A supplier to machine builders needs a small electric parallel gripper with two fingers and its controller inside. Its customers fit the gripper to small robots and laboratory machines that pick light parts such as vials, caps and connectors. They have no compressed air and no cabinet space for a drive. Parts lie free and must end up centred between the fingers. The gripper may have to hold a part without a time limit. Grippers work side by side, so width is scarce.

Customers bolt their own fingertips on, and regrease the drive without disturbing the wiring. It is a middle-priced product. The maker is a small precision machine shop: the volume pays for no moulds or dies, and one fitter builds each gripper with hand tools and simple jigs.

| Subject | Target or limit |
|---|---|
| Volume | 800 a year |
| Total stroke | 12 mm |
| Parts held by the bare fingers | 10 to 18 mm wide |
| Grip force | 20 N a jaw, 30 N briefly |
| Payload | 0.2 kg at friction 0.2, safety factor 4 |
| Full stroke | within 0.3 s |
| Static vertical load, both jaws together | 90 N |
| Size without cable | 95 x 40 x 115 mm high |
| Mass without cable | 500 g |
| Supply | 24 V DC, 12 W |
| Host link | RS-485, two inputs, two outputs, one 4 mm cable |
| Surroundings | dry, indoors, IP20 |
| Side mounting | two M4 bolts through the width, 30 mm apart, 38 mm above the base |
| Base mounting | four M3 on 48 x 27.5 mm; two 3 mm pins on opposite corners of 38 x 27.5 mm |
| Fingertip mounting | two M3 in each finger, 8.5 mm apart |

## Design

## What the grip asks for

Two jaws at 20 N and friction 0.2 hold 2 x 20 x 0.2 = 8 N. The part weighs 2 N, so the factor is four. Strength is checked at 36 N: the brief 30 N and the drive's reserve for friction.

Each jaw travels 6 mm. In 0.3 s that is 20 mm/s on average, so I aim for about 25 mm/s to leave time for ramps.

## Fitting the drive into 95 x 40 mm

| Choice | Taken | Alternative and why it loses |
|---|---|---|
| Linking the jaws | One pinion between two opposed racks | A left- and right-hand screw needs two nuts and its own thrust bearing. It lies along the travel, so an upright motor would need a right-angle gear pair as well. |
| Motor position | Upright on the centre line | Across the width, motor and encoder take 38 + 8.2 = 46 mm. Along the length they fit, but need a right-angle gear pair. |
| Guide | Two ball carriages on one size 9 rail | In a plain slide of the same 28.9 mm length, each end bears about 30 N. At friction 0.15 that costs 9 N of the 30. |

The slide loses because the grip point lies 28.9 mm above the rack. The same lever puts 36 x 0.0289 = 1.04 N m on a carriage. Its share of the vertical load, 45 N at the grip face 10.25 mm from the carriage's middle, adds at most 0.46 N m. I expect a static rating of about 7 N m, to be confirmed when ordering.

The height stacks up as follows: cover and control board to 8.6 mm, encoder board to 12.5, motor and gearhead from 19.5 to 57.5, deck to 60, top plate to 68.5, carriages to 77.5 and fingers to 100.5.

## From motor to finger

The racks' pitch lines lie 5 mm from the pinion's axis. Two jaws at 20 N need 2 x 20 x 0.005 = 0.2 N m, and 0.3 N m at peak, before friction in mesh and guide. The motor gives 5.8 mN m, or 8.7 at peak. Through a 53:1 gearhead at an assumed 65% efficiency, that peak would make just 0.3 N m and leave nothing for friction. I therefore take 64:1, which also needs only three stages: 8.7 x 64 x 0.65 = 0.36 N m, or 36 N a jaw, and 24 N in steady use. Allowing 5% for the mesh and 2 N for the guide, 0.95 x 36 - 2 = 32 N reaches the part at peak and 0.95 x 24 - 2 = 21 N in steady use.

The bought gear motor turns at 50 rpm. That is 300 degrees/s, or 26 mm/s at each jaw.

The pinion has 20 teeth of module 0.5. Between the end chamfers of pinion and rack, 2.5 mm of full tooth width remains. At 36 N a tooth root bears 36 / (2.5 x 0.5 x 0.32) = 90 MPa. Bending is mild, so the teeth are case-hardened for wear. With equal jaw forces the racks load the pinion as a pure couple, and the gearhead's two 4 x 8 x 3 bearings suffice.

## Getting past the hardened carriage

A standard carriage offers four M3 threads in its top, 3 mm deep, and none in its sides. The drive therefore has to reach the finger. An apron hangs from the finger's foot, and a 2 mm steel bracket stands between it and the carriage's ground side. The bracket runs down through a slot in the plate to the rack. Its top edge against the finger's sole levels the rack; its face against the carriage squares the finger and sets the mesh depth.

The apron needs the closest check. It joins the foot through a web 16 mm wide and 1.5 mm thick:

- Drive force, sideways: 36 x 5.75 / 64 = 3 MPa.
- Tooth separation, 36 x tan 20° = 13 N, with no help from the wear strip: 13 x 15.9 / 6 = 34 MPa. With the jaw open it acts 20.7 mm from the apron's middle, which adds 13 x 20.7 / 64 = 4 MPa sideways.
- Twist by the drive force: 3 x 36 x 15.9 / (16 x 1.5²) = 48 MPa shear.
- Combined: √(41² + 3 x 48²) = 93 MPa, against a yield of 240 MPa. At the usual 24 N, friction included, it is 62 MPa, but the square inner corner raises it locally, so fatigue life is to be tested.

An acetal strip stands 0.1 mm behind each rack opposite the mesh and limits its deflection.

## Ends of travel

Each rack meets the end walls of its channel after 6 mm. Closed, the carriages are 0.4 mm apart; open, they end 0.15 mm inside the rail. The finger gap runs from 8.8 to 20.8 mm. The mesh holds throughout, because the teeth reach at least 2.8 mm past the pinion's axis at both ends.

## Materials and processes at 800 a year

| Piece | Material | Process and what it asks |
|---|---|---|
| Housing | 6061-T6 | Milled in six set-ups; bays open downwards, corners rounded for cutters |
| Top plate | 6061-T6 | Milled from flat bar; channels open below, slots and rail seat above |
| Fingers | 6061-T6 | Milled from square bar |
| Drive brackets | 304 | Laser-cut flat, then drilled, reamed and tapped in a jig |
| Racks | 16MnCr5 | Milled, teeth cut with a form cutter and case-hardened, back ground |
| Pinion | 16MnCr5 | Turned, broached, hobbed, case-hardened, faces ground |
| Wear strips | Acetal | Milled to thickness |
| Magnet hub | C360 brass | Turned; bore and magnet seat in one chucking |
| Bottom cover | 5052-H32 | Laser-cut and countersunk |
| Boards | FR4 | Etched and populated |

Rail, carriages, gear motor, magnet, connectors, gland, spacers, pins and screws are bought.

## Heat, boards and cable

The gearhead is screwed to a 2.5 mm deck milled in one with the housing, and a 22.3 mm bore closely surrounds its 22 mm case. Both carry the motor's heat to the outside. Holding should make about 1 W, an estimate to be tested.

A magnet on the motor's rear shaft faces an angle sensor on the encoder board. The control board lies flat below, with its sockets facing the cover. The cable has nine cores: two for supply, two for RS-485, three for the inputs and their common, and two for the outputs. It enters through an M8 x 1 gland in a 4 mm end wall. No wire moves with the jaws. Service loops let the fitter plug the control board 20 mm below its place and then lift it in.

## Building it and greasing it

1. Press the dowels into the housing. Push in the motor with pinion, hub and encoder from below, and screw it to the deck from above.
2. Build the head: plate, rail, carriages, racks with brackets, fingers and wear strips.
3. Hold both jaws on their open stops, which times the racks alike, and lower the head. The dowels enter 1.4 mm before the teeth, whose ends are chamfered.
4. Tighten four M3 x 30 screws from below, then fit gland, control board and cover.

For greasing, the cover and those four screws come out and the head lifts off. Motor, boards and cable stay in the housing.

## Check against the brief

| Target | Verdict |
|---|---|
| 800 a year | Not shown: no moulds or dies are needed, but machining and fitting hours per gripper have to be worked out |
| Middle price | Not costed: those hours and the bought parts must be priced before release |
| Stroke 12 mm | Met: 2 x 6 mm |
| Parts 10 to 18 mm | Met: gap 8.8 to 20.8 mm |
| Free parts centred | By design: one pinion moves both jaws equally. The centring error is to be tested |
| 20 N, briefly 30 N | Not shown: I calculate 21 N, briefly 32 N, but so small a margin rests on assumed gearhead efficiency and friction. Both, with any rub on the wear strips, are still to be measured; if the force falls short, the gear motor must change |
| Payload 0.2 kg | Depends on the grip force: factor 4 takes 4 x 2 / (2 x 0.2) = 20 N a jaw |
| 0.3 s | To be tested: 6 / 26 = 0.23 s plus ramps |
| 90 N vertical | To be confirmed with the carriage's static moment rating; 45 N is small beside its dynamic rating of 1.86 kN |
| 95 x 40 x 115 mm | Met: 86.3 x 35 x 100.5 mm with gland |
| 500 g | To be tested: about 0.4 kg estimated |
| 24 V, 12 W | Met by estimate: 2 x 36 x 0.026 / 0.65 = 2.9 W, plus at most 2.8 W in the winding and 0.3 W for the logic |
| Host link | Met: nine cores in a 4 mm cable |
| IP20 | Met: the plate's slots are 2.6 mm wide, against a 12.5 mm probe, and live parts are enclosed |
| Mountings and fingertips | Met: all three patterns as given, with side holes 30 mm apart at 38 mm, base threads on 48 x 27.5 mm, pins on 38 x 27.5 mm and fingertip threads 8.5 mm apart |
| Holding without limit | To be tested for temperature |
| Greasing without disturbing the wiring | Missed: nothing is unplugged, but the four long screws pass close to the lead loops, which have to be eased aside, and a gripper mounted by its base must first come off the machine. A retainer at each end of the bay must keep the loops out of the screws' way; its room beside the plugs has to be worked out. The supplier must also be asked whether base-mounted grippers may come off for greasing |

Limits and open points:

- There is no brake, so the grip ends with the supply, at an emergency stop as well as in a power cut. Where a dropped part is a hazard, the instructions must call for a guard or tray that contains it. Whether that is enough stays open until the supplier answers; if not, the drive needs a brake. The jaws are homed when power returns, but only at the host's command.
- The mesh has 0.08 mm of backlash, so positions repeat only when approached from one side.
- A part fixed rigidly off centre puts the whole torque on one jaw. Part or gripper must be free to shift.
- The racks have 0.4 mm of room above and below. I estimate a worst stack of errors of 0.38 mm, so the jig that locates the brackets matters. That is too close to rely on: before release the stack must be worked out from the tolerances, and the room enlarged if it falls short.
- The plate's outer groove leaves only 0.8 mm of wall beside each bracket slot.
- The open guide needs a dry, fairly clean place.

The model that follows still lacks the lead retainers. It can't be released without them.

design.py (build123d, millimetres) builds the pieces and their assembly, and ends with product, the parts list, where each made piece names the folder of its shop programs. Its other words: bodies: what moves as one, the first standing still; joins: how the copies of a body hold; joints: a tree, each at 0 in the pose drawn; stops: copies that meet at the end of a range; couples: gears, screws, belts and cables; cables: drawn only; order: each copy with the way it comes from, and how far; show: about six seconds of the product at work; carries: the load of its use; yearly: how many are made in a year; spec: the ratings, loads, sizes and flows of such a product; drives: what moves each axis; tools: tool points with their payload; unit: two parts of one bought reducer or screw. Part 1 of 2:

FILE: design.py
"""Electric parallel two-finger gripper: 12 mm stroke, 20 N a jaw, 24 V, controller inside.

A brushless gear motor under the housing's deck turns one pinion between two racks in the top plate.
Each rack moves a finger and its guide block by a bracket that rises through a slot in the plate to the finger's apron.
Plate, rail, jaws and racks lift off as one head for greasing; motor, boards and cable stay in the housing.
"""
import math

from build123d import *


# ---- Threads, pins and edges
PITCH = {1.6: 0.35, 2: 0.4, 2.5: 0.45, 3: 0.5}  # ISO metric coarse
CLEARANCE = {1.6: 1.8, 2: 2.2, 2.5: 2.9, 3: 3.4}
CAP_HEAD = {1.6: (3, 1.6, 1.5), 2.5: (4.5, 2.5, 2), 3: (5.5, 3, 2.5)}  # ISO 4762: head diameter, height, key
SMALL_HEAD = (4.5, 2, 2)  # the same of an M3 cap screw with a small, low head
SUNK_HEAD_D = 4.5  # ISO 10642, M2
SUNK_SEAT_D = 4.6
PAN_HEAD_D, PAN_HEAD_H = 4, 1.6  # ISO 7045, M2
LEAD_IN = 0.3
EDGE_BREAK = 0.3
DOWEL_D, DOWEL_L, DOWEL_SUNK = 3, 10, 4.5  # ISO 2338, m6: they guide the head 1.4 before the teeth meet
DOWEL_PRESS_D, DOWEL_SLIP_D = 2.97, 3.02  # reamed: 0.02 to 0.04 tight in one piece, free in the other
PIN_D, PIN_SEAT_D = 2, 2.02  # ISO 2338, m6, set with retaining compound
REAM_STOCK = 0.2
REAM_RUN_OUT = 0.7

# ---- Housing
HOUSING_W, HOUSING_D, HOUSING_H = 55, 35, 60
HOUSING_R = 1
PANEL_DEPTH = 0.5
PANEL_W = 40  # the rear face repeats the front, and the left end the right
UPPER_PANEL_Z, UPPER_PANEL_R = 42, 2
LOWER_PANEL_Z, LOWER_PANEL_H, LOWER_PANEL_R = 12.5, 21.5, 1.2
END_PANEL_W, END_PANEL_Z, END_PANEL_H, END_PANEL_R = 22, 18, 36, 3
CHEVRON_Z, CHEVRON_ARM, CHEVRON_BAR, CHEVRON_ANGLE, CHEVRON_R = 48.5, 14.5, 5.5, 45, 2.5
FORK_Z, FORK_L, FORK_BAR, FORK_HEAD = 20.3, 29.5, 5, 11.2
FORK_HEAD_L, FORK_NECK_L, FORK_MOUTH_L, FORK_R, FORK_END_R = 8.5, 3, 7.5, 1.4, 2.4
CROSS_HOLE_D, CROSS_HOLE_PITCH, CROSS_HOLE_Z = 4.3, 30, 38  # for M4 bolts, ISO 273 fine
CABLE_Z = 9
BAY_L, BAY_W, BAY_H, BAY_R = 47, 20, 34, 5.5  # room for the leads' loops
BOARD_BAY_L, BOARD_BAY_W, BOARD_BAY_R = 32, 31, 3.5
RECESS_L, RECESS_W, RECESS_DEPTH, RECESS_NOSE_R = 51, 21, 2.6, 1.2  # for the cover
RELIEF_L, RELIEF_DEPTH = 19, 2.6  # room for the board's upper parts, between its four seats
MOTOR_BORE_D, MOTOR_BORE_LEAD, DECK_T = 22.3, 0.5, 2.5  # deck and close bore take the motor's heat
BASE_THREAD_DEPTH, BASE_PIN_D, BASE_PIN_DEPTH = 6, 3, 5  # M3 and 3 H7 for the robot's adapter
BASE_THREAD_X, BASE_PIN_X, BASE_HOLE_Y = 24, 19, 13.75
TIE_X, TIE_Y, TIE_SCREW_L = 22, 7, 30  # M3 screws up into the top plate, clear of gland and boards
TIE_SINK_D, TIE_SINK = 6, 34.5
PLATE_DOWEL_X = 23.5

# ---- Top plate
PLATE_L, PLATE_T, PLATE_R, PLATE_EDGE_R = 69, 8.5, 1.2, 1
GROOVE_W, GROOVE_DEPTH, GROOVE_Z = 4, 4.4, 3.8
RAIL_SEAT_DEPTH = 1
RAIL_SEAT_PLAY = 0.15  # all at the front flank: the rail is pushed against the rear one, which centres it
SLOT_W, SLOT_Y, SLOT_OUTER_X, SLOT_INNER_X, SLOT_DEPTH = 2.6, 11, 29.6, 5.2, 4.5
CHANNEL_DEPTH, CHANNEL_R, CHANNEL_PLAY = 4.8, 1.1, 0.3
CHANNEL_HEAD_Y, CHANNEL_SLOT_X, CHANNEL_STEP_X = 3.2, 25.7, 2.5
PINION_ROOM_D = 12
TIE_THREAD_DEPTH = 5.3

# ---- Guide: size 9 miniature rail with standard blocks (MGN9C), used as sold
RAIL_W, RAIL_H, RAIL_PITCH, RAIL_HOLES = 9, 6.5, 20, 4
RAIL_L = 70.5  # a little longer than the plate, so that the catalogue's blocks stay whole on it
RAIL_HOLE_D, RAIL_SINK_D, RAIL_SINK, RAIL_SCREW_L = 3.5, 6, 3.5, 8
TRACK_Z, TRACK_R = 4.2, 0.7
BLOCK_L, BLOCK_STEEL_L, BLOCK_W, BLOCK_TOP, BLOCK_GAP, BLOCK_PLAY = 28.9, 18.9, 20, 10, 2, 0.05
CAP_DROP, CAP_INSET, CAP_SEAM, CAP_CHAMFER = 0.4, 0.1, 0.25, 0.4
OIL_HOLE_D, OIL_HOLE_Z, OIL_HOLE_DEPTH = 1.4, 7.8, 2
BLOCK_THREAD_PITCH_X, BLOCK_THREAD_PITCH_Y, BLOCK_THREAD_DEPTH = 10, 15, 3  # the MGN9C's four M3
BLOCK_X = 19.25
JAW_OPENS, JAW_CLOSES = 1.4, 4.6  # travel of each jaw from there; closed, the blocks stand 0.4 apart

# ---- Finger
FOOT_L, FOOT_T, FOOT_NOSE = 18.5, 4.5, 10.25  # nose: the grip face, from the block's middle
POST_T, POST_W, POST_H, POST_R, POST_CHAMFER = 6, 9, 18.5, 0.6, 0.5
TIP_HOLE_TOP, TIP_HOLE_PITCH = 5, 8.5  # M3 for the user's fingertips
FINGER_SINK_D, FINGER_SINK, FINGER_SCREW_L = 5, 2, 5  # four screws, in the MGN9C's own threads
FOOT_W = 21.5  # a little wider than the block, for a wall beside their heads
APRON_T, APRON_DROP, APRON_R = 1.4, 8.5, 1.5  # the side plate hangs from the foot, since the hardened block takes no side threads

# ---- Bracket, rack and pinion
BRACKET_W, BRACKET_T, BRACKET_R = 16, 2, 0.5
BRACKET_SCREW_D, BRACKET_SCREW_PITCH, BRACKET_SCREW_DROP = 2.5, 10, 3
BRACKET_SCREW_L = 3  # through the apron into the bracket; it ends short of the block
BRACKET_NECK_H, TONGUE_L = 1, 10  # below the plate's top
MODULE, TEETH, PRESSURE_ANGLE, BACKLASH = 0.5, 20, 20, 0.04
PINION_W, PINION_LIFT = 4.4, 0.1
TOOTH_LEAD = 0.8  # chamfer on the tooth ends that slide into mesh
RACK_H, RACK_LIFT, RACK_TAIL, RACK_NOSE_CHAMFER = 4, 0.4, 18, 1
RACK_FIRST_GAP, RACK_LAST_GAP = -5, 3  # tooth gaps, counted from the pinion's axis
RACK_RELIEF, RACK_SCREW_D, RACK_SCREW_L, DRIVE_PIN_PITCH, DRIVE_PIN_L = 1.1, 1.6, 6, 6, 6
STRIP_L, STRIP_T, STRIP_H, STRIP_X, STRIP_PLAY, STRIP_GAP = 8, 1.95, 4.6, 3, 0.05, 0.1

# ---- Gear motor, with its shafts and rear threads to order
MOTOR_D, GEARHEAD_L, MOTOR_L, GEAR_RATIO = 22, 22, 16, 64
PILOT_D, PILOT_H, PILOT_PLAY = 12, 1.5, 0.02
MOTOR_PCD, MOTOR_THREAD_DEPTH, MOTOR_SCREW_L = 18, 4, 5
SHAFT_D, SHAFT_FLAT, SHAFT_PLAY, ROTOR_SHAFT_D = 4, 3.5, 0.03, 2
OUTPUT_BEARING, OUTPUT_BEARING_Z = (4, 8, 3), (-1.5, -5.5)  # bore, outside, width
ROTOR_BEARING, ROTOR_BEARING_Z = (2, 5, 2), (0, MOTOR_L - 2)
GEAR_ROOM_D, GEAR_ROOM_TOP, GEAR_STAGE_L = 18, 6, 5
STATOR_D, STATOR_BORE, STATOR_L, STATOR_Z, AIR_GAP = 20.6, 11, 9, 4.2, 0.3
TERMINAL_X, TERMINAL_D, TERMINAL_H = -7, 0.9, 0.5

# ---- Encoder
MAGNET_D, MAGNET_T, MAGNET_SUNK, MAGNET_PLAY = 6, 2.5, 2, 0.1
HUB_D, HUB_L, HUB_GAP, HUB_BORE = 8, 4.2, 0.3, 2.02
ENCODER_SPACER_L, ENCODER_STUD_L, ENCODER_HOLE_Y, ENCODER_SCREW_L = 7, 3, 7, 4
ENCODER_BOARD_T, ENCODER_BOARD_W, ENCODER_BOARD_NOSE = 1.2, 19.4, 8

# ---- Control board, plugs and cover
COVER_T, COVER_SUNK, COVER_GAP, COVER_SCREW_L = 2, 0.4, 0.3, 4
SPACER_L, SPACER_STUD_L, SPACER_AF, SPACER_THREAD_DEPTH = 5, 5, 4, 3.5
BOARD_T, BOARD_GAP, BOARD_R, BOARD_HOLE_X, BOARD_HOLE_Y = 1.2, 0.3, 1, 12.5, 12.2
BOARD_NOTCH_X, BOARD_NOTCH_W, LEDGE_THREAD_DEPTH = 11, 15, 4.6
JST_GH = dict(pitch=1.25, ends=4.5, deep=4.05, high=4.25, core=0.8, latch=True)
JST_SH = dict(pitch=1, ends=3, deep=4.25, high=2.95, core=0.7, latch=False)
SOCKET_WALL, PLUG_IN, PLUG_OUT, PLUG_KEY, PLUG_GRIP = 0.6, 3, 2, 0.4, 0.03
LATCH_L, LATCH_W, LATCH_T, LATCH_GAP, LATCH_BARB, LATCH_RAMP = 4.4, 2, 0.35, 0.45, 0.35, 1
HOST_WAYS, MOTOR_WAYS, ENCODER_WAYS = 9, 3, 7
MOTOR_SOCKET_Y, ENCODER_SOCKET_Y, SOCKET_SETBACK = -5.45, 4.2, 0.8
LOOP_R, LOOP_Z, WEST_LOOP_X, EAST_LOOP_X = 2.6, 27.5, -20, 14.9  # the leads' service loops: bend, crown and falling legs

# ---- Cable and gland
CABLE_D, CABLE_OUT, CORE_RING_R = 4, 45, 1.25
GLAND_AF, GLAND_CORNER_R, GLAND_BASE_L, GLAND_BASE_EDGE = 13.5, 4.5, 4, 0.8
GLAND_SEAM = 0.5
GLAND_COLLAR_D, GLAND_COLLAR_L, GLAND_ROOT_D, GLAND_TIP_D, GLAND_L = 11, 2.5, 9.8, 8.4, 23.5
GLAND_SLOTS, GLAND_SLOT_W, GLAND_SLOT_PITCH, GLAND_FIRST_SLOT, GLAND_SPINE = 5, 1.2, 3, 8, 2.4
GLAND_THREAD_D, GLAND_THREAD_PITCH, GLAND_THREAD_L = 8, 1, 5.5  # M8 x 1 entry thread to IEC 60423, tapped in the end wall

# ---- Worked out from the sizes above
PITCH_R = MODULE * TEETH / 2
TOOTH_PITCH = math.pi * MODULE
MM_PER_DEGREE = math.radians(PITCH_R)
RACK_BACK = BLOCK_W / 2 - PITCH_R
RACK_NOSE = RACK_LAST_GAP * TOOTH_PITCH
RACK_SCREW_X = TONGUE_L / 2 - RACK_TAIL
RAIL_SEAT_Y = -RAIL_SEAT_PLAY / 2
RAIL_Z = HOUSING_H + PLATE_T - RAIL_SEAT_DEPTH
FINGER_Z = RAIL_Z + BLOCK_TOP
FINGER_H = FOOT_T + POST_H
APRON_Y = BLOCK_W / 2 + BRACKET_T + APRON_T  # its outer face
BRACKET_Z = FINGER_Z - BRACKET_SCREW_DROP
RACK_Z = HOUSING_H + RACK_LIFT
RACK_MID_Z = RACK_Z + RACK_H / 2
STRIP_Y = BLOCK_W / 2 + STRIP_GAP + STRIP_T / 2
MOTOR_FACE_Z = HOUSING_H - DECK_T
MOTOR_REAR_Z = MOTOR_FACE_Z - GEARHEAD_L - MOTOR_L
HUB_Z = MOTOR_REAR_Z - HUB_GAP - HUB_L
ENCODER_Z = MOTOR_REAR_Z - ENCODER_SPACER_L - ENCODER_BOARD_T
BOARD_Z = COVER_SUNK + COVER_T + SPACER_L
LEDGE_Z = BOARD_Z + BOARD_T
BOARD_L, BOARD_W = BOARD_BAY_L - 2 * BOARD_GAP, BOARD_BAY_W - 2 * BOARD_GAP
END_WALL_T = (HOUSING_W - BAY_L) / 2
GLAND_END_X = HOUSING_W / 2 - GLAND_THREAD_L
HOST_SOCKET_X, LEAD_SOCKET_X = BOARD_NOTCH_X - SOCKET_SETBACK, SOCKET_SETBACK - BOARD_L / 2


# ---- Hole patterns and faces
def four(x, y):
    return [(x, y), (-x, y), (-x, -y), (x, -y)]


def opposed(*points):
    return [*points, *((-x, -y) for x, y in points)]


BASE_THREADS = four(BASE_THREAD_X, BASE_HOLE_Y)
BASE_PINS = opposed((BASE_PIN_X, -BASE_HOLE_Y))
BOARD_HOLES = four(BOARD_HOLE_X, BOARD_HOLE_Y)
TIE_HOLES = four(TIE_X, TIE_Y)
PLATE_DOWELS = opposed((PLATE_DOWEL_X, 0))
CROSS_HOLES = [(side * CROSS_HOLE_PITCH / 2, CROSS_HOLE_Z) for side in (-1, 1)]
RAIL_SCREWS = [((k - (RAIL_HOLES - 1) / 2) * RAIL_PITCH, 0) for k in range(RAIL_HOLES)]
MOTOR_SCREWS = [(MOTOR_PCD / 2 * math.cos(math.radians(a)), MOTOR_PCD / 2 * math.sin(math.radians(a))) for a in (0, 120, 240)]
ENCODER_HOLES = opposed((0, ENCODER_HOLE_Y))
FINGER_SCREWS = four(BLOCK_THREAD_PITCH_X / 2, BLOCK_THREAD_PITCH_Y / 2)
TIP_HOLES = [(0, FINGER_H - TIP_HOLE_TOP - k * TIP_HOLE_PITCH) for k in range(2)]
BRACKET_SCREWS = opposed((BRACKET_SCREW_PITCH / 2, 0))
DRIVE_PINS_X = [RACK_SCREW_X + side * DRIVE_PIN_PITCH / 2 for side in (-1, 1)]
TONGUE_SCREW = (RACK_SCREW_X + BLOCK_X, RACK_MID_Z - BRACKET_Z)
TONGUE_PINS = [(x + BLOCK_X, RACK_MID_Z - BRACKET_Z) for x in DRIVE_PINS_X]

FRONT = Plane((0, -HOUSING_D / 2, 0), x_dir=(1, 0, 0), z_dir=(0, -1, 0))
REAR = Plane((0, HOUSING_D / 2, 0), x_dir=(-1, 0, 0), z_dir=(0, 1, 0))
RIGHT = Plane((HOUSING_W / 2, 0, 0), x_dir=(0, 1, 0), z_dir=(1, 0, 0))
LEFT = Plane((-HOUSING_W / 2, 0, 0), x_dir=(0, -1, 0), z_dir=(-1, 0, 0))
APRON_FACE = Plane((0, -APRON_Y, -BRACKET_SCREW_DROP), x_dir=(1, 0, 0), z_dir=(0, -1, 0))  # on the finger
UP = (Align.CENTER, Align.CENTER, Align.MIN)
DOWN = (Align.CENTER, Align.CENTER, Align.MAX)


def from_above(points, z):
    return [Location((x, y, z)) for x, y in points]


def from_below(points, z):
    return [Location((x, y, z), (180, 0, 0)) for x, y in points]


def drilled(d, depth, lead=LEAD_IN):
    """A hole with a lead-in, at each current location."""
    CounterSinkHole(d / 2, d / 2 + lead, depth, 90)


def tapped(d, depth):
    """A blind thread over its deeper core hole."""
    drilled(d, depth, PITCH[d] / 2)
    Cylinder((d - PITCH[d]) / 2, depth + 2 * PITCH[d], align=DOWN, mode=Mode.SUBTRACT)


def pilot_d(d):
    return round(d - REAM_STOCK, 1)


def reamed(d, depth):
    """A blind pin seat over its deeper pilot hole."""
    drilled(d, depth)
    Cylinder(pilot_d(d) / 2, depth + REAM_RUN_OUT, align=DOWN, mode=Mode.SUBTRACT)


def rounded_outline(corners):
    """A sketch through (x, y, corner radius)."""
    with BuildSketch() as outline:
        with BuildLine():
            Polyline(*[(x, y) for x, y, _ in corners], close=True)
        make_face()
        for x, y, r in corners:
            if r:
                fillet(outline.vertices().sort_by_distance((x, y, 0))[0], r)
    return outline.sketch


def rounded_rectangle(w, h, r, centre=(0, 0)):
    with BuildSketch() as outline:
        with Locations(centre):
            RectangleRounded(w, h, r)
    return outline.sketch


# ---- Housing
def housing_outline():
    return rounded_rectangle(HOUSING_W, HOUSING_D, HOUSING_R)


def lead_bay():
    return rounded_rectangle(BAY_L, BAY_W, BAY_R)


def board_bay():
    return rounded_rectangle(BOARD_BAY_L, BOARD_BAY_W, BOARD_BAY_R)


def cover_recess(inset=0):
    """Cross-shaped, over both bays and the tie screws."""
    quarter = [(RECESS_L / 2 - inset, RECESS_W / 2 - inset, BOARD_BAY_R - inset),
               (BOARD_BAY_L / 2 - inset, RECESS_W / 2 - inset, RECESS_NOSE_R + inset),
               (BOARD_BAY_L / 2 - inset, BOARD_BAY_W / 2 - inset, BOARD_BAY_R - inset)]
    half = quarter + [(-x, y, r) for x, y, r in reversed(quarter)]
    return rounded_outline(half + [(-x, -y, r) for x, y, r in half])


def board_relief():
    return rounded_rectangle(RELIEF_L, BOARD_BAY_W, BOARD_BAY_R)


def upper_panel():
    """Open at the top, with a chevron left standing."""
    high = HOUSING_H - UPPER_PANEL_Z + 2 * UPPER_PANEL_R
    c, s, half = math.cos(math.radians(CHEVRON_ANGLE)), math.sin(math.radians(CHEVRON_ANGLE)), CHEVRON_BAR / 2
    arm = [(CHEVRON_ARM * c + side * half * s, CHEVRON_Z + CHEVRON_ARM * s - side * half * c, CHEVRON_R) for side in (1, -1)]
    chevron = [(0, CHEVRON_Z - half / c, CHEVRON_R), *arm, (0, CHEVRON_Z + half / c, CHEVRON_R), *((-x, z, r) for x, z, r in reversed(arm))]
    with BuildSketch() as panel:
        add(rounded_rectangle(PANEL_W, high, UPPER_PANEL_R, (0, UPPER_PANEL_Z + high / 2)))
        add(rounded_outline(chevron), mode=Mode.SUBTRACT)
    return panel.sketch


def lower_panel():
    """With a forked bar left standing."""
    tip = -FORK_L / 2
    half = [(FORK_L / 2, FORK_BAR / 2, FORK_END_R), (tip + FORK_HEAD_L + FORK_NECK_L, FORK_BAR / 2, FORK_R),
            (tip + FORK_HEAD_L, FORK_HEAD / 2, FORK_R), (tip, FORK_HEAD / 2, FORK_R), (tip, FORK_BAR / 2, FORK_R),
            (tip + FORK_MOUTH_L, FORK_BAR / 2, FORK_END_R)]
    fork = [(x, FORK_Z + z, r) for x, z, r in half] + [(x, FORK_Z - z, r) for x, z, r in reversed(half)]
    with BuildSketch() as panel:
        add(rounded_rectangle(PANEL_W, LOWER_PANEL_H, LOWER_PANEL_R, (0, LOWER_PANEL_Z + LOWER_PANEL_H / 2)))
        add(rounded_outline(fork), mode=Mode.SUBTRACT)
    return panel.sketch


def end_panel():
    return rounded_rectangle(END_PANEL_W, END_PANEL_H, END_PANEL_R, (0, END_PANEL_Z + END_PANEL_H / 2))


def make_housing():
    with BuildPart() as housing:
        extrude(housing_outline(), amount=HOUSING_H)
        chamfer(housing.edges().group_by(Axis.Z)[0], EDGE_BREAK)
        # Cover's recess, bays and motor bore
        extrude(cover_recess(), amount=RECESS_DEPTH, dir=(0, 0, 1), mode=Mode.SUBTRACT)
        chamfer(housing.faces().sort_by(Axis.Z)[0].inner_wires()[0].edges(), LEAD_IN)
        extrude(board_bay(), amount=LEDGE_Z, mode=Mode.SUBTRACT)
        extrude(board_relief(), amount=LEDGE_Z + RELIEF_DEPTH, mode=Mode.SUBTRACT)
        extrude(lead_bay(), amount=BAY_H, mode=Mode.SUBTRACT)
        with Locations(*from_below([(0, 0)], LEDGE_Z + RELIEF_DEPTH)):
            drilled(MOTOR_BORE_D, MOTOR_FACE_Z - LEDGE_Z - RELIEF_DEPTH, MOTOR_BORE_LEAD)
        # The deck: H7 bore for the gearhead's pilot, and its three screws
        with Locations(*from_below([(0, 0)], MOTOR_FACE_Z)):
            drilled(PILOT_D, DECK_T)
        with Locations(*from_above(MOTOR_SCREWS, HOUSING_H)):
            CounterSinkHole(CLEARANCE[2] / 2, SUNK_SEAT_D / 2, DECK_T, 90)
        # Recessed panels
        for face in (FRONT, REAR):
            for panel in (upper_panel(), lower_panel()):
                extrude(face * panel, amount=PANEL_DEPTH, dir=-face.z_dir, mode=Mode.SUBTRACT)
        for face in (RIGHT, LEFT):
            extrude(face * end_panel(), amount=-PANEL_DEPTH, mode=Mode.SUBTRACT)
        # Mounting holes on either side of the gearhead, and the gland's thread
        with Locations(FRONT):
            with Locations(*CROSS_HOLES):
                Hole(CROSS_HOLE_D / 2)
        with Locations(RIGHT * Pos(0, CABLE_Z)):
            drilled(GLAND_THREAD_D, END_WALL_T + 1)
        # Threads and pin seats in the base and the ledge
        with Locations(*from_below(BASE_THREADS, 0)):
            tapped(3, BASE_THREAD_DEPTH)
        with Locations(*from_below(BASE_PINS, 0)):
            reamed(BASE_PIN_D, BASE_PIN_DEPTH)
        with Locations(*from_below(BOARD_HOLES, LEDGE_Z)):
            tapped(2, LEDGE_THREAD_DEPTH)
        # Tie screws and dowels of the top plate
        with Locations(*from_above(TIE_HOLES, HOUSING_H)):
            drilled(CLEARANCE[3], HOUSING_H - TIE_SINK)
        with Locations(*TIE_HOLES):
            Cylinder(TIE_SINK_D / 2, TIE_SINK, align=UP, mode=Mode.SUBTRACT)
        with Locations(*from_above(PLATE_DOWELS, HOUSING_H)):
            reamed(DOWEL_PRESS_D, DOWEL_SUNK)
    return housing.part


def make_bottom_cover():
    with BuildPart() as cover:
        extrude(cover_recess(COVER_GAP), amount=COVER_T, dir=(0, 0, 1))
        with Locations(*from_below(BOARD_HOLES, 0)):
            CounterSinkHole(CLEARANCE[2] / 2, SUNK_SEAT_D / 2, COVER_T, 90)
    return cover.part


# ---- Top plate
def plate_outline():
    return rounded_rectangle(PLATE_L, HOUSING_D, PLATE_R)


def rack_channel():
    """The front rack's channel. Its two end walls are the jaws' stops."""
    open_stop, closed_stop = -RACK_TAIL - JAW_OPENS, RACK_NOSE + JAW_CLOSES
    teeth_y, back_y = MODULE + CHANNEL_PLAY - PITCH_R, -BLOCK_W / 2 - CHANNEL_PLAY
    slot_in, slot_out, r = SLOT_W / 2 - SLOT_Y, -SLOT_W / 2 - SLOT_Y, CHANNEL_R
    return rounded_outline([
        (-CHANNEL_SLOT_X, slot_out, r), (-CHANNEL_STEP_X, slot_out, r), (-CHANNEL_STEP_X, back_y, LEAD_IN), (closed_stop, back_y, r),
        (closed_stop, teeth_y, r), (0, teeth_y, 0), (0, -CHANNEL_HEAD_Y, 0), (open_stop, -CHANNEL_HEAD_Y, r),
        (open_stop, slot_in, LEAD_IN), (-CHANNEL_SLOT_X, slot_in, r)])


def gear_room():
    with BuildSketch() as room:
        Circle(PINION_ROOM_D / 2)
        with PolarLocations(0, 2):
            add(rack_channel())
    return room.sketch


def bracket_slots():
    return [rounded_rectangle(SLOT_OUTER_X - SLOT_INNER_X, SLOT_W, CHANNEL_R, centre)
            for centre in opposed(((SLOT_OUTER_X + SLOT_INNER_X) / 2, SLOT_Y))]


def make_top_plate():
    with BuildPart() as plate:
        extrude(plate_outline(), amount=PLATE_T)
        fillet(plate.edges().group_by(Axis.Z)[-1], PLATE_EDGE_R)
        chamfer(plate.edges().group_by(Axis.Z)[0], EDGE_BREAK)
        # Round-bottomed grooves along front and rear, and the rail's seat
        with BuildSketch(Plane.YZ):
            with Locations((-HOUSING_D / 2, GROOVE_Z), (HOUSING_D / 2, GROOVE_Z)):
                SlotOverall(2 * GROOVE_DEPTH, GROOVE_W)
            with Locations((RAIL_SEAT_Y, PLATE_T)):
                Rectangle(RAIL_W + RAIL_SEAT_PLAY, 2 * RAIL_SEAT_DEPTH)
        extrude(amount=PLATE_L, both=True, mode=Mode.SUBTRACT)
        for slot in bracket_slots():
            extrude(Plane.XY.offset(PLATE_T) * slot, amount=-SLOT_DEPTH, mode=Mode.SUBTRACT)
        # Rack channels, pinion room and the wear strips' pockets
        extrude(gear_room(), amount=CHANNEL_DEPTH, dir=(0, 0, 1), mode=Mode.SUBTRACT)
        with BuildSketch():
            with Locations(*opposed((STRIP_X, STRIP_PLAY / 2 - STRIP_Y))):
                SlotOverall(STRIP_L + STRIP_PLAY, STRIP_T + STRIP_PLAY)
        extrude(amount=CHANNEL_DEPTH, mode=Mode.SUBTRACT)
        # Threads and pin seats
        with Locations(*from_above(RAIL_SCREWS, PLATE_T - RAIL_SEAT_DEPTH)):
            drilled(3, PLATE_T, PITCH[3] / 2)
        with Locations(*from_below(TIE_HOLES, 0)):
            tapped(3, TIE_THREAD_DEPTH)
        with Locations(*from_below(PLATE_DOWELS, 0)):
            drilled(DOWEL_SLIP_D, PLATE_T)
    return plate.part


# ---- Guide
def rail_section(play=0):
    with BuildSketch(Plane.YZ) as section:
        Rectangle(RAIL_W + 2 * play, RAIL_H + play, align=(Align.CENTER, Align.MIN))
        with Locations((-RAIL_W / 2, TRACK_Z), (RAIL_W / 2, TRACK_Z)):
            Circle(TRACK_R - play, mode=Mode.SUBTRACT)
    return section.sketch


def make_rail():
    with BuildPart() as rail:
        extrude(rail_section(), amount=RAIL_L / 2, both=True)
        chamfer(rail.edges().filter_by(Axis.X).group_by(Axis.Z)[0], EDGE_BREAK)
        with Locations(*from_above(RAIL_SCREWS, RAIL_H)):
            CounterBoreHole(RAIL_HOLE_D / 2, RAIL_SINK_D / 2, RAIL_SINK)
    return rail.part


def make_guide_block():
    high = BLOCK_TOP - BLOCK_GAP
    cap_l = (BLOCK_L - BLOCK_STEEL_L) / 2 - CAP_SEAM
    with BuildPart() as block:
        with Locations((0, 0, BLOCK_GAP)):
            Box(BLOCK_STEEL_L, BLOCK_W, high, align=UP)
        chamfer(block.edges().filter_by(Axis.X).group_by(Axis.Z)[-1], EDGE_BREAK)
        # End caps, a seam away from the steel
        with Locations((0, 0, BLOCK_GAP + CAP_SEAM)):
            Box(BLOCK_L, BLOCK_W - 4 * CAP_SEAM, high - CAP_DROP - 2 * CAP_SEAM, align=UP)
        with Locations(*from_above(opposed(((BLOCK_L - cap_l) / 2, 0)), BLOCK_GAP)):
            Box(cap_l, BLOCK_W - 2 * CAP_INSET, high - CAP_DROP, align=UP)
        cap_tops = block.edges().filter_by_position(Axis.Z, BLOCK_TOP - CAP_DROP - 0.01, BLOCK_TOP - CAP_DROP + 0.01)
        chamfer([edge for edge in cap_tops if abs(edge.center().X) > (BLOCK_L - cap_l) / 2 - CAP_SEAM], CAP_CHAMFER)
        extrude(rail_section(BLOCK_PLAY), amount=BLOCK_L, both=True, mode=Mode.SUBTRACT)
        with Locations(*[Location((side * BLOCK_L / 2, 0, OIL_HOLE_Z), (0, 90, 0)) for side in (-1, 1)]):
            Hole(OIL_HOLE_D / 2, OIL_HOLE_DEPTH)
        with Locations(*from_above(FINGER_SCREWS, BLOCK_TOP)):
            Hole(3 / 2, BLOCK_THREAD_DEPTH)
    return block.part


# ---- Jaw
def foot_outline():
    with BuildSketch() as outline:
        with Locations((FOOT_NOSE - FOOT_L / 2, 0)):
            Rectangle(FOOT_L, FOOT_W)
    return outline.sketch


def post_outline():
    return rounded_rectangle(POST_T, POST_W, POST_R, (FOOT_NOSE - POST_T / 2, 0))


def make_finger():
    """The sole lies on z = 0. The drive bracket stands between the apron and the block's ground side, which squares the finger."""
    with BuildPart() as finger:
        extrude(foot_outline(), amount=FOOT_T)
        chamfer(finger.edges().group_by(Axis.Z)[-1].sort_by(Axis.X)[:3], EDGE_BREAK)
        extrude(Plane.XY.offset(FOOT_T) * post_outline(), amount=POST_H)
        chamfer(finger.edges().group_by(Axis.Z)[-1], POST_CHAMFER)
        # Apron, with a lead-in at its lower end
        apron = rounded_outline([(-FOOT_W / 2, 0, 0), (-FOOT_W / 2, APRON_R, 0), (-APRON_Y, APRON_R, APRON_R),
                                 (-APRON_Y, -APRON_DROP, 0), (APRON_T - APRON_Y, -APRON_DROP, 0), (APRON_T - APRON_Y, 0, 0)])
        extrude(Plane.YZ * apron, amount=BRACKET_W / 2, both=True)
        chamfer(finger.edges().group_by(Axis.Z)[0], LEAD_IN)
        with Locations(APRON_FACE):
            with Locations(*BRACKET_SCREWS):
                Hole(CLEARANCE[BRACKET_SCREW_D] / 2, APRON_T)
        with Locations(*from_above(FINGER_SCREWS, FOOT_T)):
            CounterBoreHole(CLEARANCE[3] / 2, FINGER_SINK_D / 2, FINGER_SINK, FOOT_T)
        with Locations(Plane.YZ.offset(FOOT_NOSE)):
            with Locations(*TIP_HOLES):
                drilled(3, POST_T, PITCH[3] / 2)
    return finger.part


def bracket_outline():
    """Flat, about the middle of its two screws. The top edge lies on the finger's sole, which levels the rack; the tongue reaches in to the rack."""
    x, y = TONGUE_SCREW
    tongue_top, tongue_foot, half, r = y + RACK_H / 2, y - RACK_H / 2, BRACKET_W / 2, BRACKET_R
    heel = tongue_top + BRACKET_NECK_H + BRACKET_R
    return rounded_outline([
        (-half, BRACKET_SCREW_DROP, r), (-half, heel, r), (x - TONGUE_L / 2, heel, r), (x - TONGUE_L / 2, tongue_foot, r),
        (x + TONGUE_L / 2, tongue_foot, r), (x + TONGUE_L / 2, tongue_top, r), (half, tongue_top, r), (half, BRACKET_SCREW_DROP, r)])


def make_drive_bracket():  # the right jaw's stands at the rear
    with BuildPart() as bracket:
        extrude(bracket_outline(), amount=BRACKET_T, dir=(0, 0, 1))
        with Locations(*BRACKET_SCREWS):
            Hole(BRACKET_SCREW_D / 2)  # tapped
        with Locations(TONGUE_SCREW):
            Hole(RACK_SCREW_D / 2)  # tapped
        with Locations(*TONGUE_PINS):
            Hole(PIN_SEAT_D / 2)
    return bracket.part


def make_rack():
    """The origin lies on the pitch line, opposite the pinion's axis."""
    slope, root = math.tan(math.radians(PRESSURE_ANGLE)), -1.25 * MODULE
    half_gap = TOOTH_PITCH / 4 + BACKLASH / 2
    first = RACK_FIRST_GAP * TOOTH_PITCH
    with BuildPart() as rack:
        with BuildSketch():
            Polygon((-RACK_TAIL, -RACK_BACK), (RACK_NOSE - RACK_NOSE_CHAMFER, -RACK_BACK), (RACK_NOSE, RACK_NOSE_CHAMFER - RACK_BACK),
                    (RACK_NOSE, MODULE), (first, MODULE), (first, MODULE - RACK_RELIEF), (-RACK_TAIL, MODULE - RACK_RELIEF), align=None)
            with Locations(*[(k * TOOTH_PITCH, 0) for k in range(RACK_FIRST_GAP, RACK_LAST_GAP + 1)]):
                Polygon((-half_gap - root * slope, root), (half_gap + root * slope, root), (half_gap + MODULE * slope, MODULE),
                        (-half_gap - MODULE * slope, MODULE), align=None, mode=Mode.SUBTRACT)
        extrude(amount=RACK_H)
        with BuildSketch(Plane.YZ):  # lead-in on the teeth's lower ends
            Polygon((MODULE - TOOTH_LEAD, 0), (MODULE, 0), (MODULE, TOOTH_LEAD), align=None)
        extrude(amount=RACK_TAIL, both=True, mode=Mode.SUBTRACT)
        with Locations(Plane.XZ):
            with Locations((RACK_SCREW_X, RACK_H / 2)):
                Hole(CLEARANCE[RACK_SCREW_D] / 2)
            with Locations(*[(x, RACK_H / 2) for x in DRIVE_PINS_X]):
                Hole(PIN_SEAT_D / 2)
    return rack.part


def strip_outline():
    with BuildSketch() as outline:
        SlotOverall(STRIP_L, STRIP_T)
    return outline.sketch


def make_wear_strip():
    with BuildPart() as strip:
        extrude(strip_outline(), amount=STRIP_H)
        chamfer(strip.edges().group_by(Axis.Z)[-1], LEAD_IN)
    return strip.part


# ---- Drive
def make_pinion():
    angle = math.radians(PRESSURE_ANGLE)
    base_r, root_r, tip_r = PITCH_R * math.cos(angle), PITCH_R - 1.25 * MODULE, PITCH_R + MODULE

    def flank(r, side):
        roll = math.acos(min(base_r / r, 1))
        turn = (TOOTH_PITCH / 2 - BACKLASH) / (2 * PITCH_R) + math.tan(angle) - angle - math.tan(roll) + roll
        return (r * math.cos(turn), side * r * math.sin(turn))

    radii = [base_r + (tip_r - base_r) * k / 5 for k in range(6)]
    with BuildSketch() as tooth:
        with BuildLine():
            for side in (-1, 1):
                Polyline((0, 0), flank(base_r, side))
                Spline(*[flank(r, side) for r in radii])
            ThreePointArc(flank(tip_r, -1), (tip_r, 0), flank(tip_r, 1))
        make_face()
    with BuildPart() as pinion:
        with BuildSketch():
            Circle(root_r)
            with PolarLocations(0, TEETH):
                add(tooth.sketch)
        extrude(amount=PINION_W)
        with BuildSketch(Plane.XZ):  # lead-in on the teeth's upper ends
            Polygon((tip_r - TOOTH_LEAD, PINION_W), (tip_r + TOOTH_LEAD, PINION_W - 2 * TOOTH_LEAD), (tip_r + TOOTH_LEAD, PINION_W), align=None)
        revolve(axis=Axis.Z, mode=Mode.SUBTRACT)
        with BuildSketch():  # the gearhead's flatted 4 mm shaft, with room for the adhesive
            Circle((SHAFT_D + SHAFT_PLAY) / 2)
            with Locations((SHAFT_FLAT + SHAFT_PLAY / 2, 0)):
                Rectangle(SHAFT_D, SHAFT_D, mode=Mode.SUBTRACT)
        extrude(amount=PINION_W, mode=Mode.SUBTRACT)
        with Locations(*from_below([(0, 0)], 0)):
            drilled(SHAFT_D - 2 * (SHAFT_D - SHAFT_FLAT), PINION_W, SHAFT_D - SHAFT_FLAT + LEAD_IN)
    return pinion.part


def make_gearhead_case():
    """The front face lies on z = 0."""
    with BuildPart() as case:
        Cylinder(MOTOR_D / 2, GEARHEAD_L, align=DOWN)
        Cylinder((PILOT_D - PILOT_PLAY) / 2, PILOT_H, align=UP)
        chamfer(case.edges().group_by(Axis.Z)[-1] + case.edges().group_by(Axis.Z)[0], LEAD_IN)
        Hole(OUTPUT_BEARING[1] / 2 - 0.6)
        with Locations(*[(0, 0, z) for z in OUTPUT_BEARING_Z]):
            Cylinder(OUTPUT_BEARING[1] / 2, OUTPUT_BEARING[2], align=UP, mode=Mode.SUBTRACT)
        with Locations((0, 0, -GEARHEAD_L)):
            Cylinder(GEAR_ROOM_D / 2, GEARHEAD_L + OUTPUT_BEARING_Z[1], align=UP, mode=Mode.SUBTRACT)
        with Locations(*MOTOR_SCREWS):
            Hole(2 / 2, MOTOR_THREAD_DEPTH)
    return case.part


def make_gearhead_output():
    seat = DECK_T + PINION_LIFT
    with BuildPart() as output:
        with Locations((0, 0, -GEAR_ROOM_TOP)):
            Cylinder(SHAFT_D / 2, GEAR_ROOM_TOP + seat + PINION_W, align=UP)
        chamfer(output.edges().group_by(Axis.Z)[-1], LEAD_IN)
        with Locations((SHAFT_FLAT, 0, seat)):
            Box(SHAFT_D, SHAFT_D, PINION_W, align=UP, mode=Mode.SUBTRACT)
        for stage in range(3):
            with Locations((0, 0, -GEAR_ROOM_TOP - stage * GEAR_STAGE_L)):
                Cylinder(GEAR_ROOM_D / 2 - 1, GEAR_STAGE_L / 3, align=DOWN)
                with PolarLocations(GEAR_ROOM_D / 3.4, 3):
                    Cylinder(GEAR_ROOM_D / 5.2, GEAR_STAGE_L, align=DOWN)
    return output.part


def make_motor_case():
    """The rear face lies on z = 0."""
    with BuildPart() as case:
        Cylinder(MOTOR_D / 2, MOTOR_L, align=UP)
        chamfer(case.edges().filter_by(GeomType.CIRCLE), LEAD_IN)
        Hole(ROTOR_BEARING[1] / 2 - 0.5)
        with Locations(*[(0, 0, z) for z in ROTOR_BEARING_Z]):
            Cylinder(ROTOR_BEARING[1] / 2, ROTOR_BEARING[2], align=UP, mode=Mode.SUBTRACT)
        with Locations((0, 0, STATOR_Z)):
            Cylinder(STATOR_D / 2, STATOR_L, align=UP, mode=Mode.SUBTRACT)
        with Locations(*ENCODER_HOLES):
            Hole(2 / 2, SPACER_THREAD_DEPTH)
        with Locations((TERMINAL_X, MOTOR_SOCKET_Y)):
            with GridLocations(0, JST_GH["pitch"], 1, MOTOR_WAYS):
                Cylinder(TERMINAL_D / 2, TERMINAL_H, align=DOWN)
    return case.part


def make_motor_stator():
    with BuildPart() as stator:
        Cylinder(STATOR_D / 2, STATOR_L, align=UP)
        Hole(STATOR_BORE / 2)
        with PolarLocations(STATOR_BORE / 2, 9):
            Box(STATOR_BORE / 2, 1, STATOR_L, align=UP, mode=Mode.SUBTRACT)
    return stator.part


def make_motor_rotor():
    tail = HUB_GAP + HUB_L - MAGNET_SUNK
    with BuildPart() as rotor:
        with Locations((0, 0, -tail)):
            Cylinder(ROTOR_SHAFT_D / 2, tail + MOTOR_L + GEAR_STAGE_L / 2, align=UP)
        chamfer(rotor.edges().group_by(Axis.Z)[0], LEAD_IN)
        with Locations((0, 0, STATOR_Z + AIR_GAP)):
            Cylinder(STATOR_BORE / 2 - AIR_GAP, STATOR_L - 2 * AIR_GAP, align=UP)
        with Locations((0, 0, MOTOR_L + AIR_GAP)):
            Cylinder(ROTOR_SHAFT_D, GEAR_STAGE_L * 0.7, align=UP)  # first sun gear
    return rotor.part


def ball_bearing(bore, outside, width):
    with BuildPart() as bearing:
        Cylinder(outside / 2, width, align=UP)
        Hole((bore + SHAFT_PLAY) / 2)
        with BuildSketch(Plane.XY, Plane.XY.offset(width - 0.2)):  # sunk shields
            Circle(outside / 2 - 0.5)
            Circle(bore / 2 + 0.5, mode=Mode.SUBTRACT)
        extrude(amount=0.2, mode=Mode.SUBTRACT)
    return bearing.part


def make_output_bearing():
    return ball_bearing(*OUTPUT_BEARING)


def make_rotor_bearing():
    return ball_bearing(*ROTOR_BEARING)


# ---- Encoder and control
def make_magnet_hub():
    with BuildPart() as hub:
        Cylinder(HUB_D / 2, HUB_L, align=UP)
        Hole(HUB_BORE / 2)
        Hole((MAGNET_D + MAGNET_PLAY) / 2, MAGNET_SUNK)
        rims = hub.edges().filter_by(GeomType.CIRCLE).group_by(Axis.Z)
        chamfer(rims[0] + rims[-1], LEAD_IN)
    return hub.part


def make_encoder_magnet():
    with BuildPart() as magnet:
        Cylinder(MAGNET_D / 2, MAGNET_T, align=UP)
        chamfer(magnet.edges().filter_by(GeomType.CIRCLE), 0.2)
    return magnet.part


def encoder_board_outline():
    tail = BOARD_L / 2
    return rounded_rectangle(tail + ENCODER_BOARD_NOSE, ENCODER_BOARD_W, BOARD_R, ((ENCODER_BOARD_NOSE - tail) / 2, 0))


def make_encoder_board():
    with BuildPart() as board:
        extrude(encoder_board_outline(), amount=ENCODER_BOARD_T)
        with Locations(*ENCODER_HOLES):
            Hole(CLEARANCE[2] / 2)
    return board.part


def control_board_outline():
    """Notched for the cores that come from the gland."""
    r = BOARD_BAY_R - BOARD_GAP
    half = [(BOARD_NOTCH_X, BOARD_NOTCH_W / 2, BOARD_R / 2), (BOARD_L / 2, BOARD_NOTCH_W / 2, BOARD_R), (BOARD_L / 2, BOARD_W / 2, r), (-BOARD_L / 2, BOARD_W / 2, r)]
    return rounded_outline(half + [(x, -y, r) for x, y, r in reversed(half)])


def make_control_board():
    with BuildPart() as board:
        extrude(control_board_outline(), amount=BOARD_T, dir=(0, 0, 1))
        with Locations(*BOARD_HOLES):
            Hole(CLEARANCE[2] / 2)
    return board.part


def way_offsets(series, ways):
    return [(k - (ways - 1) / 2) * series["pitch"] for k in range(ways)]


def plug_section(series, ways, grip=0):
    """The plug's keyed section: two lower corners are cut away, so that it enters one way up."""
    wide, high = (ways - 1) * series["pitch"] + series["ends"] - 2 * SOCKET_WALL + grip, series["high"] - 2 * SOCKET_WALL
    with BuildSketch(Plane.YZ) as section:
        with Locations((0, series["high"] / 2)):
            Rectangle(wide, high)
        with Locations((-wide / 2, SOCKET_WALL), (wide / 2, SOCKET_WALL)):
            Rectangle(2 * PLUG_KEY, 2 * PLUG_KEY, mode=Mode.SUBTRACT)
    return section.sketch


def socket(series, ways):
    """Side-entry header. It stands on z = 0, with its mouth at x = 0."""
    wide = (ways - 1) * series["pitch"] + series["ends"]
    with BuildPart() as header:
        Box(series["deep"], wide, series["high"], align=(Align.MAX, Align.CENTER, Align.MIN))
        extrude(plug_section(series, ways), amount=-PLUG_IN, mode=Mode.SUBTRACT)
        with Locations(*[(-series["deep"], y) for y in way_offsets(series, ways)]):
            Box(0.8, 0.25, 0.25, align=(Align.MAX, Align.CENTER, Align.MIN))  # solder tails
        if series["latch"]:
            with Locations((-PLUG_IN, 0, series["high"])):
                Box(LATCH_RAMP + LATCH_GAP, LATCH_W + LATCH_GAP, SOCKET_WALL, align=(Align.MIN, Align.CENTER, Align.MAX), mode=Mode.SUBTRACT)
    return header.part


def plug(series, ways):
    """It holds by a latch in the socket's window, or by a light grip on its flanks."""
    top, barb = series["high"] - SOCKET_WALL, LATCH_T - PLUG_IN
    with BuildPart() as shell:
        extrude(Pos(-PLUG_IN, 0, 0) * plug_section(series, ways, 0 if series["latch"] else PLUG_GRIP), amount=PLUG_IN + PLUG_OUT)
        chamfer(shell.faces().sort_by(Axis.X)[0].edges(), PLUG_KEY / 3)
        if series["latch"]:
            with Locations((-PLUG_IN, 0, top)):
                Box(LATCH_L, LATCH_W + LATCH_GAP, LATCH_T + LATCH_GAP, align=(Align.MIN, Align.CENTER, Align.MAX), mode=Mode.SUBTRACT)
            with BuildSketch(Plane.XZ):
                Polygon((barb, top - LATCH_T), (PLUG_OUT, top - LATCH_T), (PLUG_OUT, top), (barb + LATCH_RAMP, top),
                        (barb + LATCH_RAMP, top + LATCH_BARB), (barb, top), align=None)
            extrude(amount=LATCH_W / 2, both=True)
        with Locations(*[Location((PLUG_OUT, y, series["high"] / 2), (0, 90, 0)) for y in way_offsets(series, ways)]):
            Hole(series["core"] / 2, PLUG_OUT)
    return shell.part


def make_host_socket():
    return socket(JST_GH, HOST_WAYS)


def make_host_plug():
    return plug(JST_GH, HOST_WAYS)


def make_motor_socket():
    return socket(JST_GH, MOTOR_WAYS)


def make_motor_plug():
    return plug(JST_GH, MOTOR_WAYS)


def make_encoder_socket():
    return socket(JST_SH, ENCODER_WAYS)


def make_encoder_plug():
    return plug(JST_SH, ENCODER_WAYS)

def make_cable_gland():
    """The wall lies at z = 0, and the slotted sleeve points up."""
    collar_top = GLAND_BASE_L + GLAND_COLLAR_L
    with BuildPart() as gland:
        with BuildSketch() as base:
            RegularPolygon(GLAND_AF / 2, 6, major_radius=False, rotation=30)
            fillet(base.vertices(), GLAND_CORNER_R)
        extrude(amount=GLAND_BASE_L)
        fillet(gland.edges().group_by(Axis.Z)[-1], GLAND_BASE_EDGE)
        with BuildSketch(Plane.XZ):
            Polygon((0, -GLAND_THREAD_L), (GLAND_THREAD_D / 2 - LEAD_IN, -GLAND_THREAD_L), (GLAND_THREAD_D / 2, LEAD_IN - GLAND_THREAD_L),
                    (GLAND_THREAD_D / 2, GLAND_BASE_L), (GLAND_COLLAR_D / 2, GLAND_BASE_L), (GLAND_COLLAR_D / 2, collar_top - GLAND_BASE_EDGE),
                    (GLAND_ROOT_D / 2, collar_top), (GLAND_TIP_D / 2, GLAND_L - EDGE_BREAK), (GLAND_TIP_D / 2 - EDGE_BREAK, GLAND_L), (0, GLAND_L), align=None)
        revolve(axis=Axis.Z)
        with BuildSketch(Plane.XY.offset(GLAND_BASE_L)):  # seam between body and cap
            Circle(GLAND_COLLAR_D / 2)
            Circle(GLAND_COLLAR_D / 2 - GLAND_SEAM, mode=Mode.SUBTRACT)
        extrude(amount=GLAND_SEAM, mode=Mode.SUBTRACT)
        with Locations(*[(0, side * (GLAND_SPINE + GLAND_ROOT_D) / 2, GLAND_FIRST_SLOT + k * GLAND_SLOT_PITCH) for k in range(GLAND_SLOTS) for side in (-1, 1)]):
            Box(GLAND_AF, GLAND_ROOT_D, GLAND_SLOT_W, mode=Mode.SUBTRACT)
        Hole(CABLE_D / 2)
    return gland.part


# ---- Standard fasteners
def spacer(length, stud):
    """Hexagon spacer, M2 male and female."""
    with BuildPart() as post:
        with BuildSketch():
            RegularPolygon(SPACER_AF / 2, 6, major_radius=False)
        extrude(amount=length)
        Cylinder(2 / 2, stud, align=DOWN)
        chamfer(post.edges().group_by(Axis.Z)[0], PITCH[2] / 2)
        with Locations((0, 0, length)):
            Hole(2 / 2, SPACER_THREAD_DEPTH)
    return post.part


def cap_screw(d, length, head=None):
    """ISO 4762, unless another head is given."""
    head_d, head_h, key = head or CAP_HEAD[d]
    with BuildPart() as screw:
        Cylinder(head_d / 2, head_h, align=UP)
        Cylinder(d / 2, length, align=DOWN)
        chamfer(screw.edges().group_by(Axis.Z)[0] + screw.edges().group_by(Axis.Z)[-1], d / 10)
        with BuildSketch(Plane.XY.offset(head_h)):
            RegularPolygon(key / 2, 6, major_radius=False)
        extrude(amount=-0.55 * head_h, mode=Mode.SUBTRACT)
    return screw.part


def countersunk_screw(length):
    """ISO 10642, M2."""
    with BuildPart() as screw:
        Cone(2 / 2, SUNK_HEAD_D / 2, (SUNK_HEAD_D - 2) / 2, align=DOWN)
        Cylinder(2 / 2, length, align=DOWN)
        chamfer(screw.edges().group_by(Axis.Z)[0], PITCH[2] / 2)
        with BuildSketch():
            RegularPolygon(1.3 / 2, 6, major_radius=False)
        extrude(amount=-0.9, mode=Mode.SUBTRACT)
    return screw.part


def pan_screw(length):
    """ISO 7045, M2."""
    with BuildPart() as screw:
        Cylinder(PAN_HEAD_D / 2, PAN_HEAD_H, align=UP)
        fillet(screw.edges().group_by(Axis.Z)[-1], PAN_HEAD_H / 2)
        Cylinder(2 / 2, length, align=DOWN)
        chamfer(screw.edges().group_by(Axis.Z)[0], PITCH[2] / 2)
        with BuildSketch(Plane.XY.offset(PAN_HEAD_H)):
            for turn in (0, 90):
                Rectangle(PAN_HEAD_D / 2, PAN_HEAD_D / 8, rotation=turn)
        extrude(amount=-0.6 * PAN_HEAD_H, mode=Mode.SUBTRACT)
    return screw.part


def dowel(d, length):
    """ISO 2338."""
    with BuildPart() as pin:
        Cylinder(d / 2, length, align=UP)
        chamfer(pin.edges().filter_by(GeomType.CIRCLE), d / 10)
    return pin.part


# ---- Places
JAWS = [Location(), Location((0, 0, 0), (0, 0, 180))]  # left, then right
ON_BLOCK = [jaw * Location((-BLOCK_X, 0, FINGER_Z)) for jaw in JAWS]
ON_BRACKET = [jaw * Location((-BLOCK_X, -BLOCK_W / 2, BRACKET_Z), (90, 0, 0)) for jaw in JAWS]
SUNK_DROP = (SUNK_SEAT_D - SUNK_HEAD_D) / 2
HOST_PORT = Location((HOST_SOCKET_X, 0, BOARD_Z), (180, 0, 0))
MOTOR_PORT = Location((LEAD_SOCKET_X, MOTOR_SOCKET_Y, BOARD_Z), (0, 180, 0))
ENCODER_PORTS = [Location((LEAD_SOCKET_X, ENCODER_SOCKET_Y, BOARD_Z), (0, 180, 0)),
                 Location((LEAD_SOCKET_X, ENCODER_SOCKET_Y, ENCODER_Z + ENCODER_BOARD_T), (0, 0, 180))]

if __name__ == "__main__":
    block, finger, bracket, rack, strip = make_guide_block(), make_finger(), make_drive_bracket(), make_rack(), make_wear_strip()
    output_bearing, rotor_bearing = make_output_bearing(), make_rotor_bearing()
    encoder_socket, encoder_plug = make_encoder_socket(), make_encoder_plug()
    tie_screw, rail_screw, finger_screw = cap_screw(3, TIE_SCREW_L), cap_screw(3, RAIL_SCREW_L), cap_screw(3, FINGER_SCREW_L, SMALL_HEAD)
    bracket_screw, rack_screw, encoder_screw = cap_screw(BRACKET_SCREW_D, BRACKET_SCREW_L), cap_screw(RACK_SCREW_D, RACK_SCREW_L), pan_screw(ENCODER_SCREW_L)
    motor_screw, cover_screw = countersunk_screw(MOTOR_SCREW_L), countersunk_screw(COVER_SCREW_L)
    plate_dowel, drive_pin = dowel(DOWEL_D, DOWEL_L), dowel(PIN_D, DRIVE_PIN_L)
    board_spacer, encoder_spacer = spacer(SPACER_L, SPACER_STUD_L), spacer(ENCODER_SPACER_L, ENCODER_STUD_L)
    assembly = Compound(children=[
        Location((0, 0, 0)) * make_housing(),  # Housing-1
        Location((0, 0, HOUSING_H)) * make_top_plate(),  # Top plate-1
        *[at * plate_dowel for at in from_above(PLATE_DOWELS, HOUSING_H - DOWEL_SUNK)],  # Plate dowel
        *[at * tie_screw for at in from_below(TIE_HOLES, TIE_SINK)],  # Tie screw
        Location((0, 0, RAIL_Z)) * make_rail(),  # Rail-1
        *[at * rail_screw for at in from_above(RAIL_SCREWS, RAIL_Z + RAIL_H - RAIL_SINK)],  # Rail screw
        *[jaw * Location((-BLOCK_X, 0, RAIL_Z)) * block for jaw in JAWS],  # Guide block
        *[on * finger for on in ON_BLOCK],  # Finger
        *[on * at * finger_screw for on in ON_BLOCK for at in from_above(FINGER_SCREWS, FOOT_T - FINGER_SINK)],  # Finger screw
        *[on * bracket for on in ON_BRACKET],  # Drive bracket
        *[on * at * bracket_screw for on in ON_BRACKET for at in from_above(BRACKET_SCREWS, BRACKET_T + APRON_T)],  # Bracket screw
        *[jaw * Location((0, -PITCH_R, RACK_Z)) * rack for jaw in JAWS],  # Rack
        *[on * at * drive_pin for on in ON_BRACKET for at in from_above(TONGUE_PINS, BRACKET_T - DRIVE_PIN_L)],  # Drive pin
        *[on * at * rack_screw for on in ON_BRACKET for at in from_below([TONGUE_SCREW], RACK_RELIEF - MODULE - RACK_BACK)],  # Rack screw
        *[jaw * Location((STRIP_X, -STRIP_Y, HOUSING_H)) * strip for jaw in JAWS],  # Wear strip
        Location((0, 0, HOUSING_H + PINION_LIFT)) * make_pinion(),  # Pinion-1
        *[at * motor_screw for at in from_above(MOTOR_SCREWS, HOUSING_H - SUNK_DROP)],  # Motor screw
        Location((0, 0, MOTOR_FACE_Z)) * make_gearhead_case(),  # Gearhead case-1
        Location((0, 0, MOTOR_FACE_Z)) * make_gearhead_output(),  # Gearhead output-1
        *[Location((0, 0, MOTOR_FACE_Z + z)) * output_bearing for z in OUTPUT_BEARING_Z],  # Output bearing
        Location((0, 0, MOTOR_REAR_Z)) * make_motor_case(),  # Motor case-1
        Location((0, 0, MOTOR_REAR_Z + STATOR_Z)) * make_motor_stator(),  # Motor stator-1
        Location((0, 0, MOTOR_REAR_Z)) * make_motor_rotor(),  # Motor rotor-1
        *[Location((0, 0, MOTOR_REAR_Z + z)) * rotor_bearing for z in ROTOR_BEARING_Z],  # Rotor bearing
        Location((0, 0, HUB_Z)) * make_magnet_hub(),  # Magnet hub-1
        Location((0, 0, HUB_Z + MAGNET_SUNK - MAGNET_T)) * make_encoder_magnet(),  # Encoder magnet-1
        *[at * encoder_spacer for at in from_below(ENCODER_HOLES, MOTOR_REAR_Z)],  # Encoder spacer
        Location((0, 0, ENCODER_Z)) * make_encoder_board(),  # Encoder board-1
        *[at * encoder_screw for at in from_below(ENCODER_HOLES, ENCODER_Z)],  # Encoder screw
        Location((0, 0, BOARD_Z)) * make_control_board(),  # Control board-1
        HOST_PORT * make_host_socket(),  # Host socket-1
        HOST_PORT * make_host_plug(),  # Host plug-1
        MOTOR_PORT * make_motor_socket(),  # Motor socket-1
        MOTOR_PORT * make_motor_plug(),  # Motor plug-1
        *[port * encoder_socket for port in ENCODER_PORTS],  # Encoder socket
        *[port * encoder_plug for port in ENCODER_PORTS],  # Encoder plug
        *[at * board_spacer for at in from_below(BOARD_HOLES, BOARD_Z)],  # Board spacer
        Location((0, 0, COVER_SUNK)) * make_bottom_cover(),  # Bottom cover-1
        *[at * cover_screw for at in from_below(BOARD_HOLES, COVER_SUNK + SUNK_DROP)],  # Cover screw
        RIGHT.location * Location((0, CABLE_Z, 0)) * make_cable_gland(),  # Cable gland-1
    ])


# ---- Product
def copies(name, *numbers):
    return [f"{name}-{n}" for n in numbers]


def pair(name, jaw):
    return copies(name, 2 * jaw - 1, 2 * jaw)


def finger_screws(jaw):
    return copies("Finger screw", *range(4 * jaw - 3, 4 * jaw + 1))


def jaw_body(n):
    return [*(f"{name}-{n}" for name in ("Guide block", "Finger", "Drive bracket", "Rack", "Rack screw")),
            *finger_screws(n), *pair("Bracket screw", n), *pair("Drive pin", n)]


def thread(male, d, start, end, pitch=None):
    return {"male": male, "d": d, "pitch": pitch or PITCH[d], "from": list(start), "to": list(end)}


def spacer_piece(length, stud, grams):
    return {"bought": f"male-female hexagon standoff M2 x {length} + {stud}, 4 across flats, brass", "material": "brass", "finish": "brass", "grams": grams,
            "threads": [thread(True, 2, (0, 0, 0), (0, 0, -stud)), thread(False, 2, (0, 0, length), (0, 0, length - SPACER_THREAD_DEPTH))]}


def connector_piece(name, grams):
    return {"bought": name, "material": "PA6", "finish": "#efe9d8 plastic", "grams": grams}


def put(what, way=None, travel=None):
    return {"put": what, "from": way, "travel": travel} if way else {"put": what}


def rack_group(n):
    inward = 1 if n == 1 else -1
    return {"group": f"rack {n}", "steps": [
        put([f"Rack-{n}"]), put(pair("Drive pin", n), [0, -inward, 0], 10),
        put([f"Drive bracket-{n}"], [0, -inward, 0], 6), put([f"Rack screw-{n}"], [0, inward, 0], 10)]}


def lead(d, colour, *points):
    return {"d": d, "finish": f"{colour} plastic", "through": [["frame", list(at), list(way)] for at, way in points]}
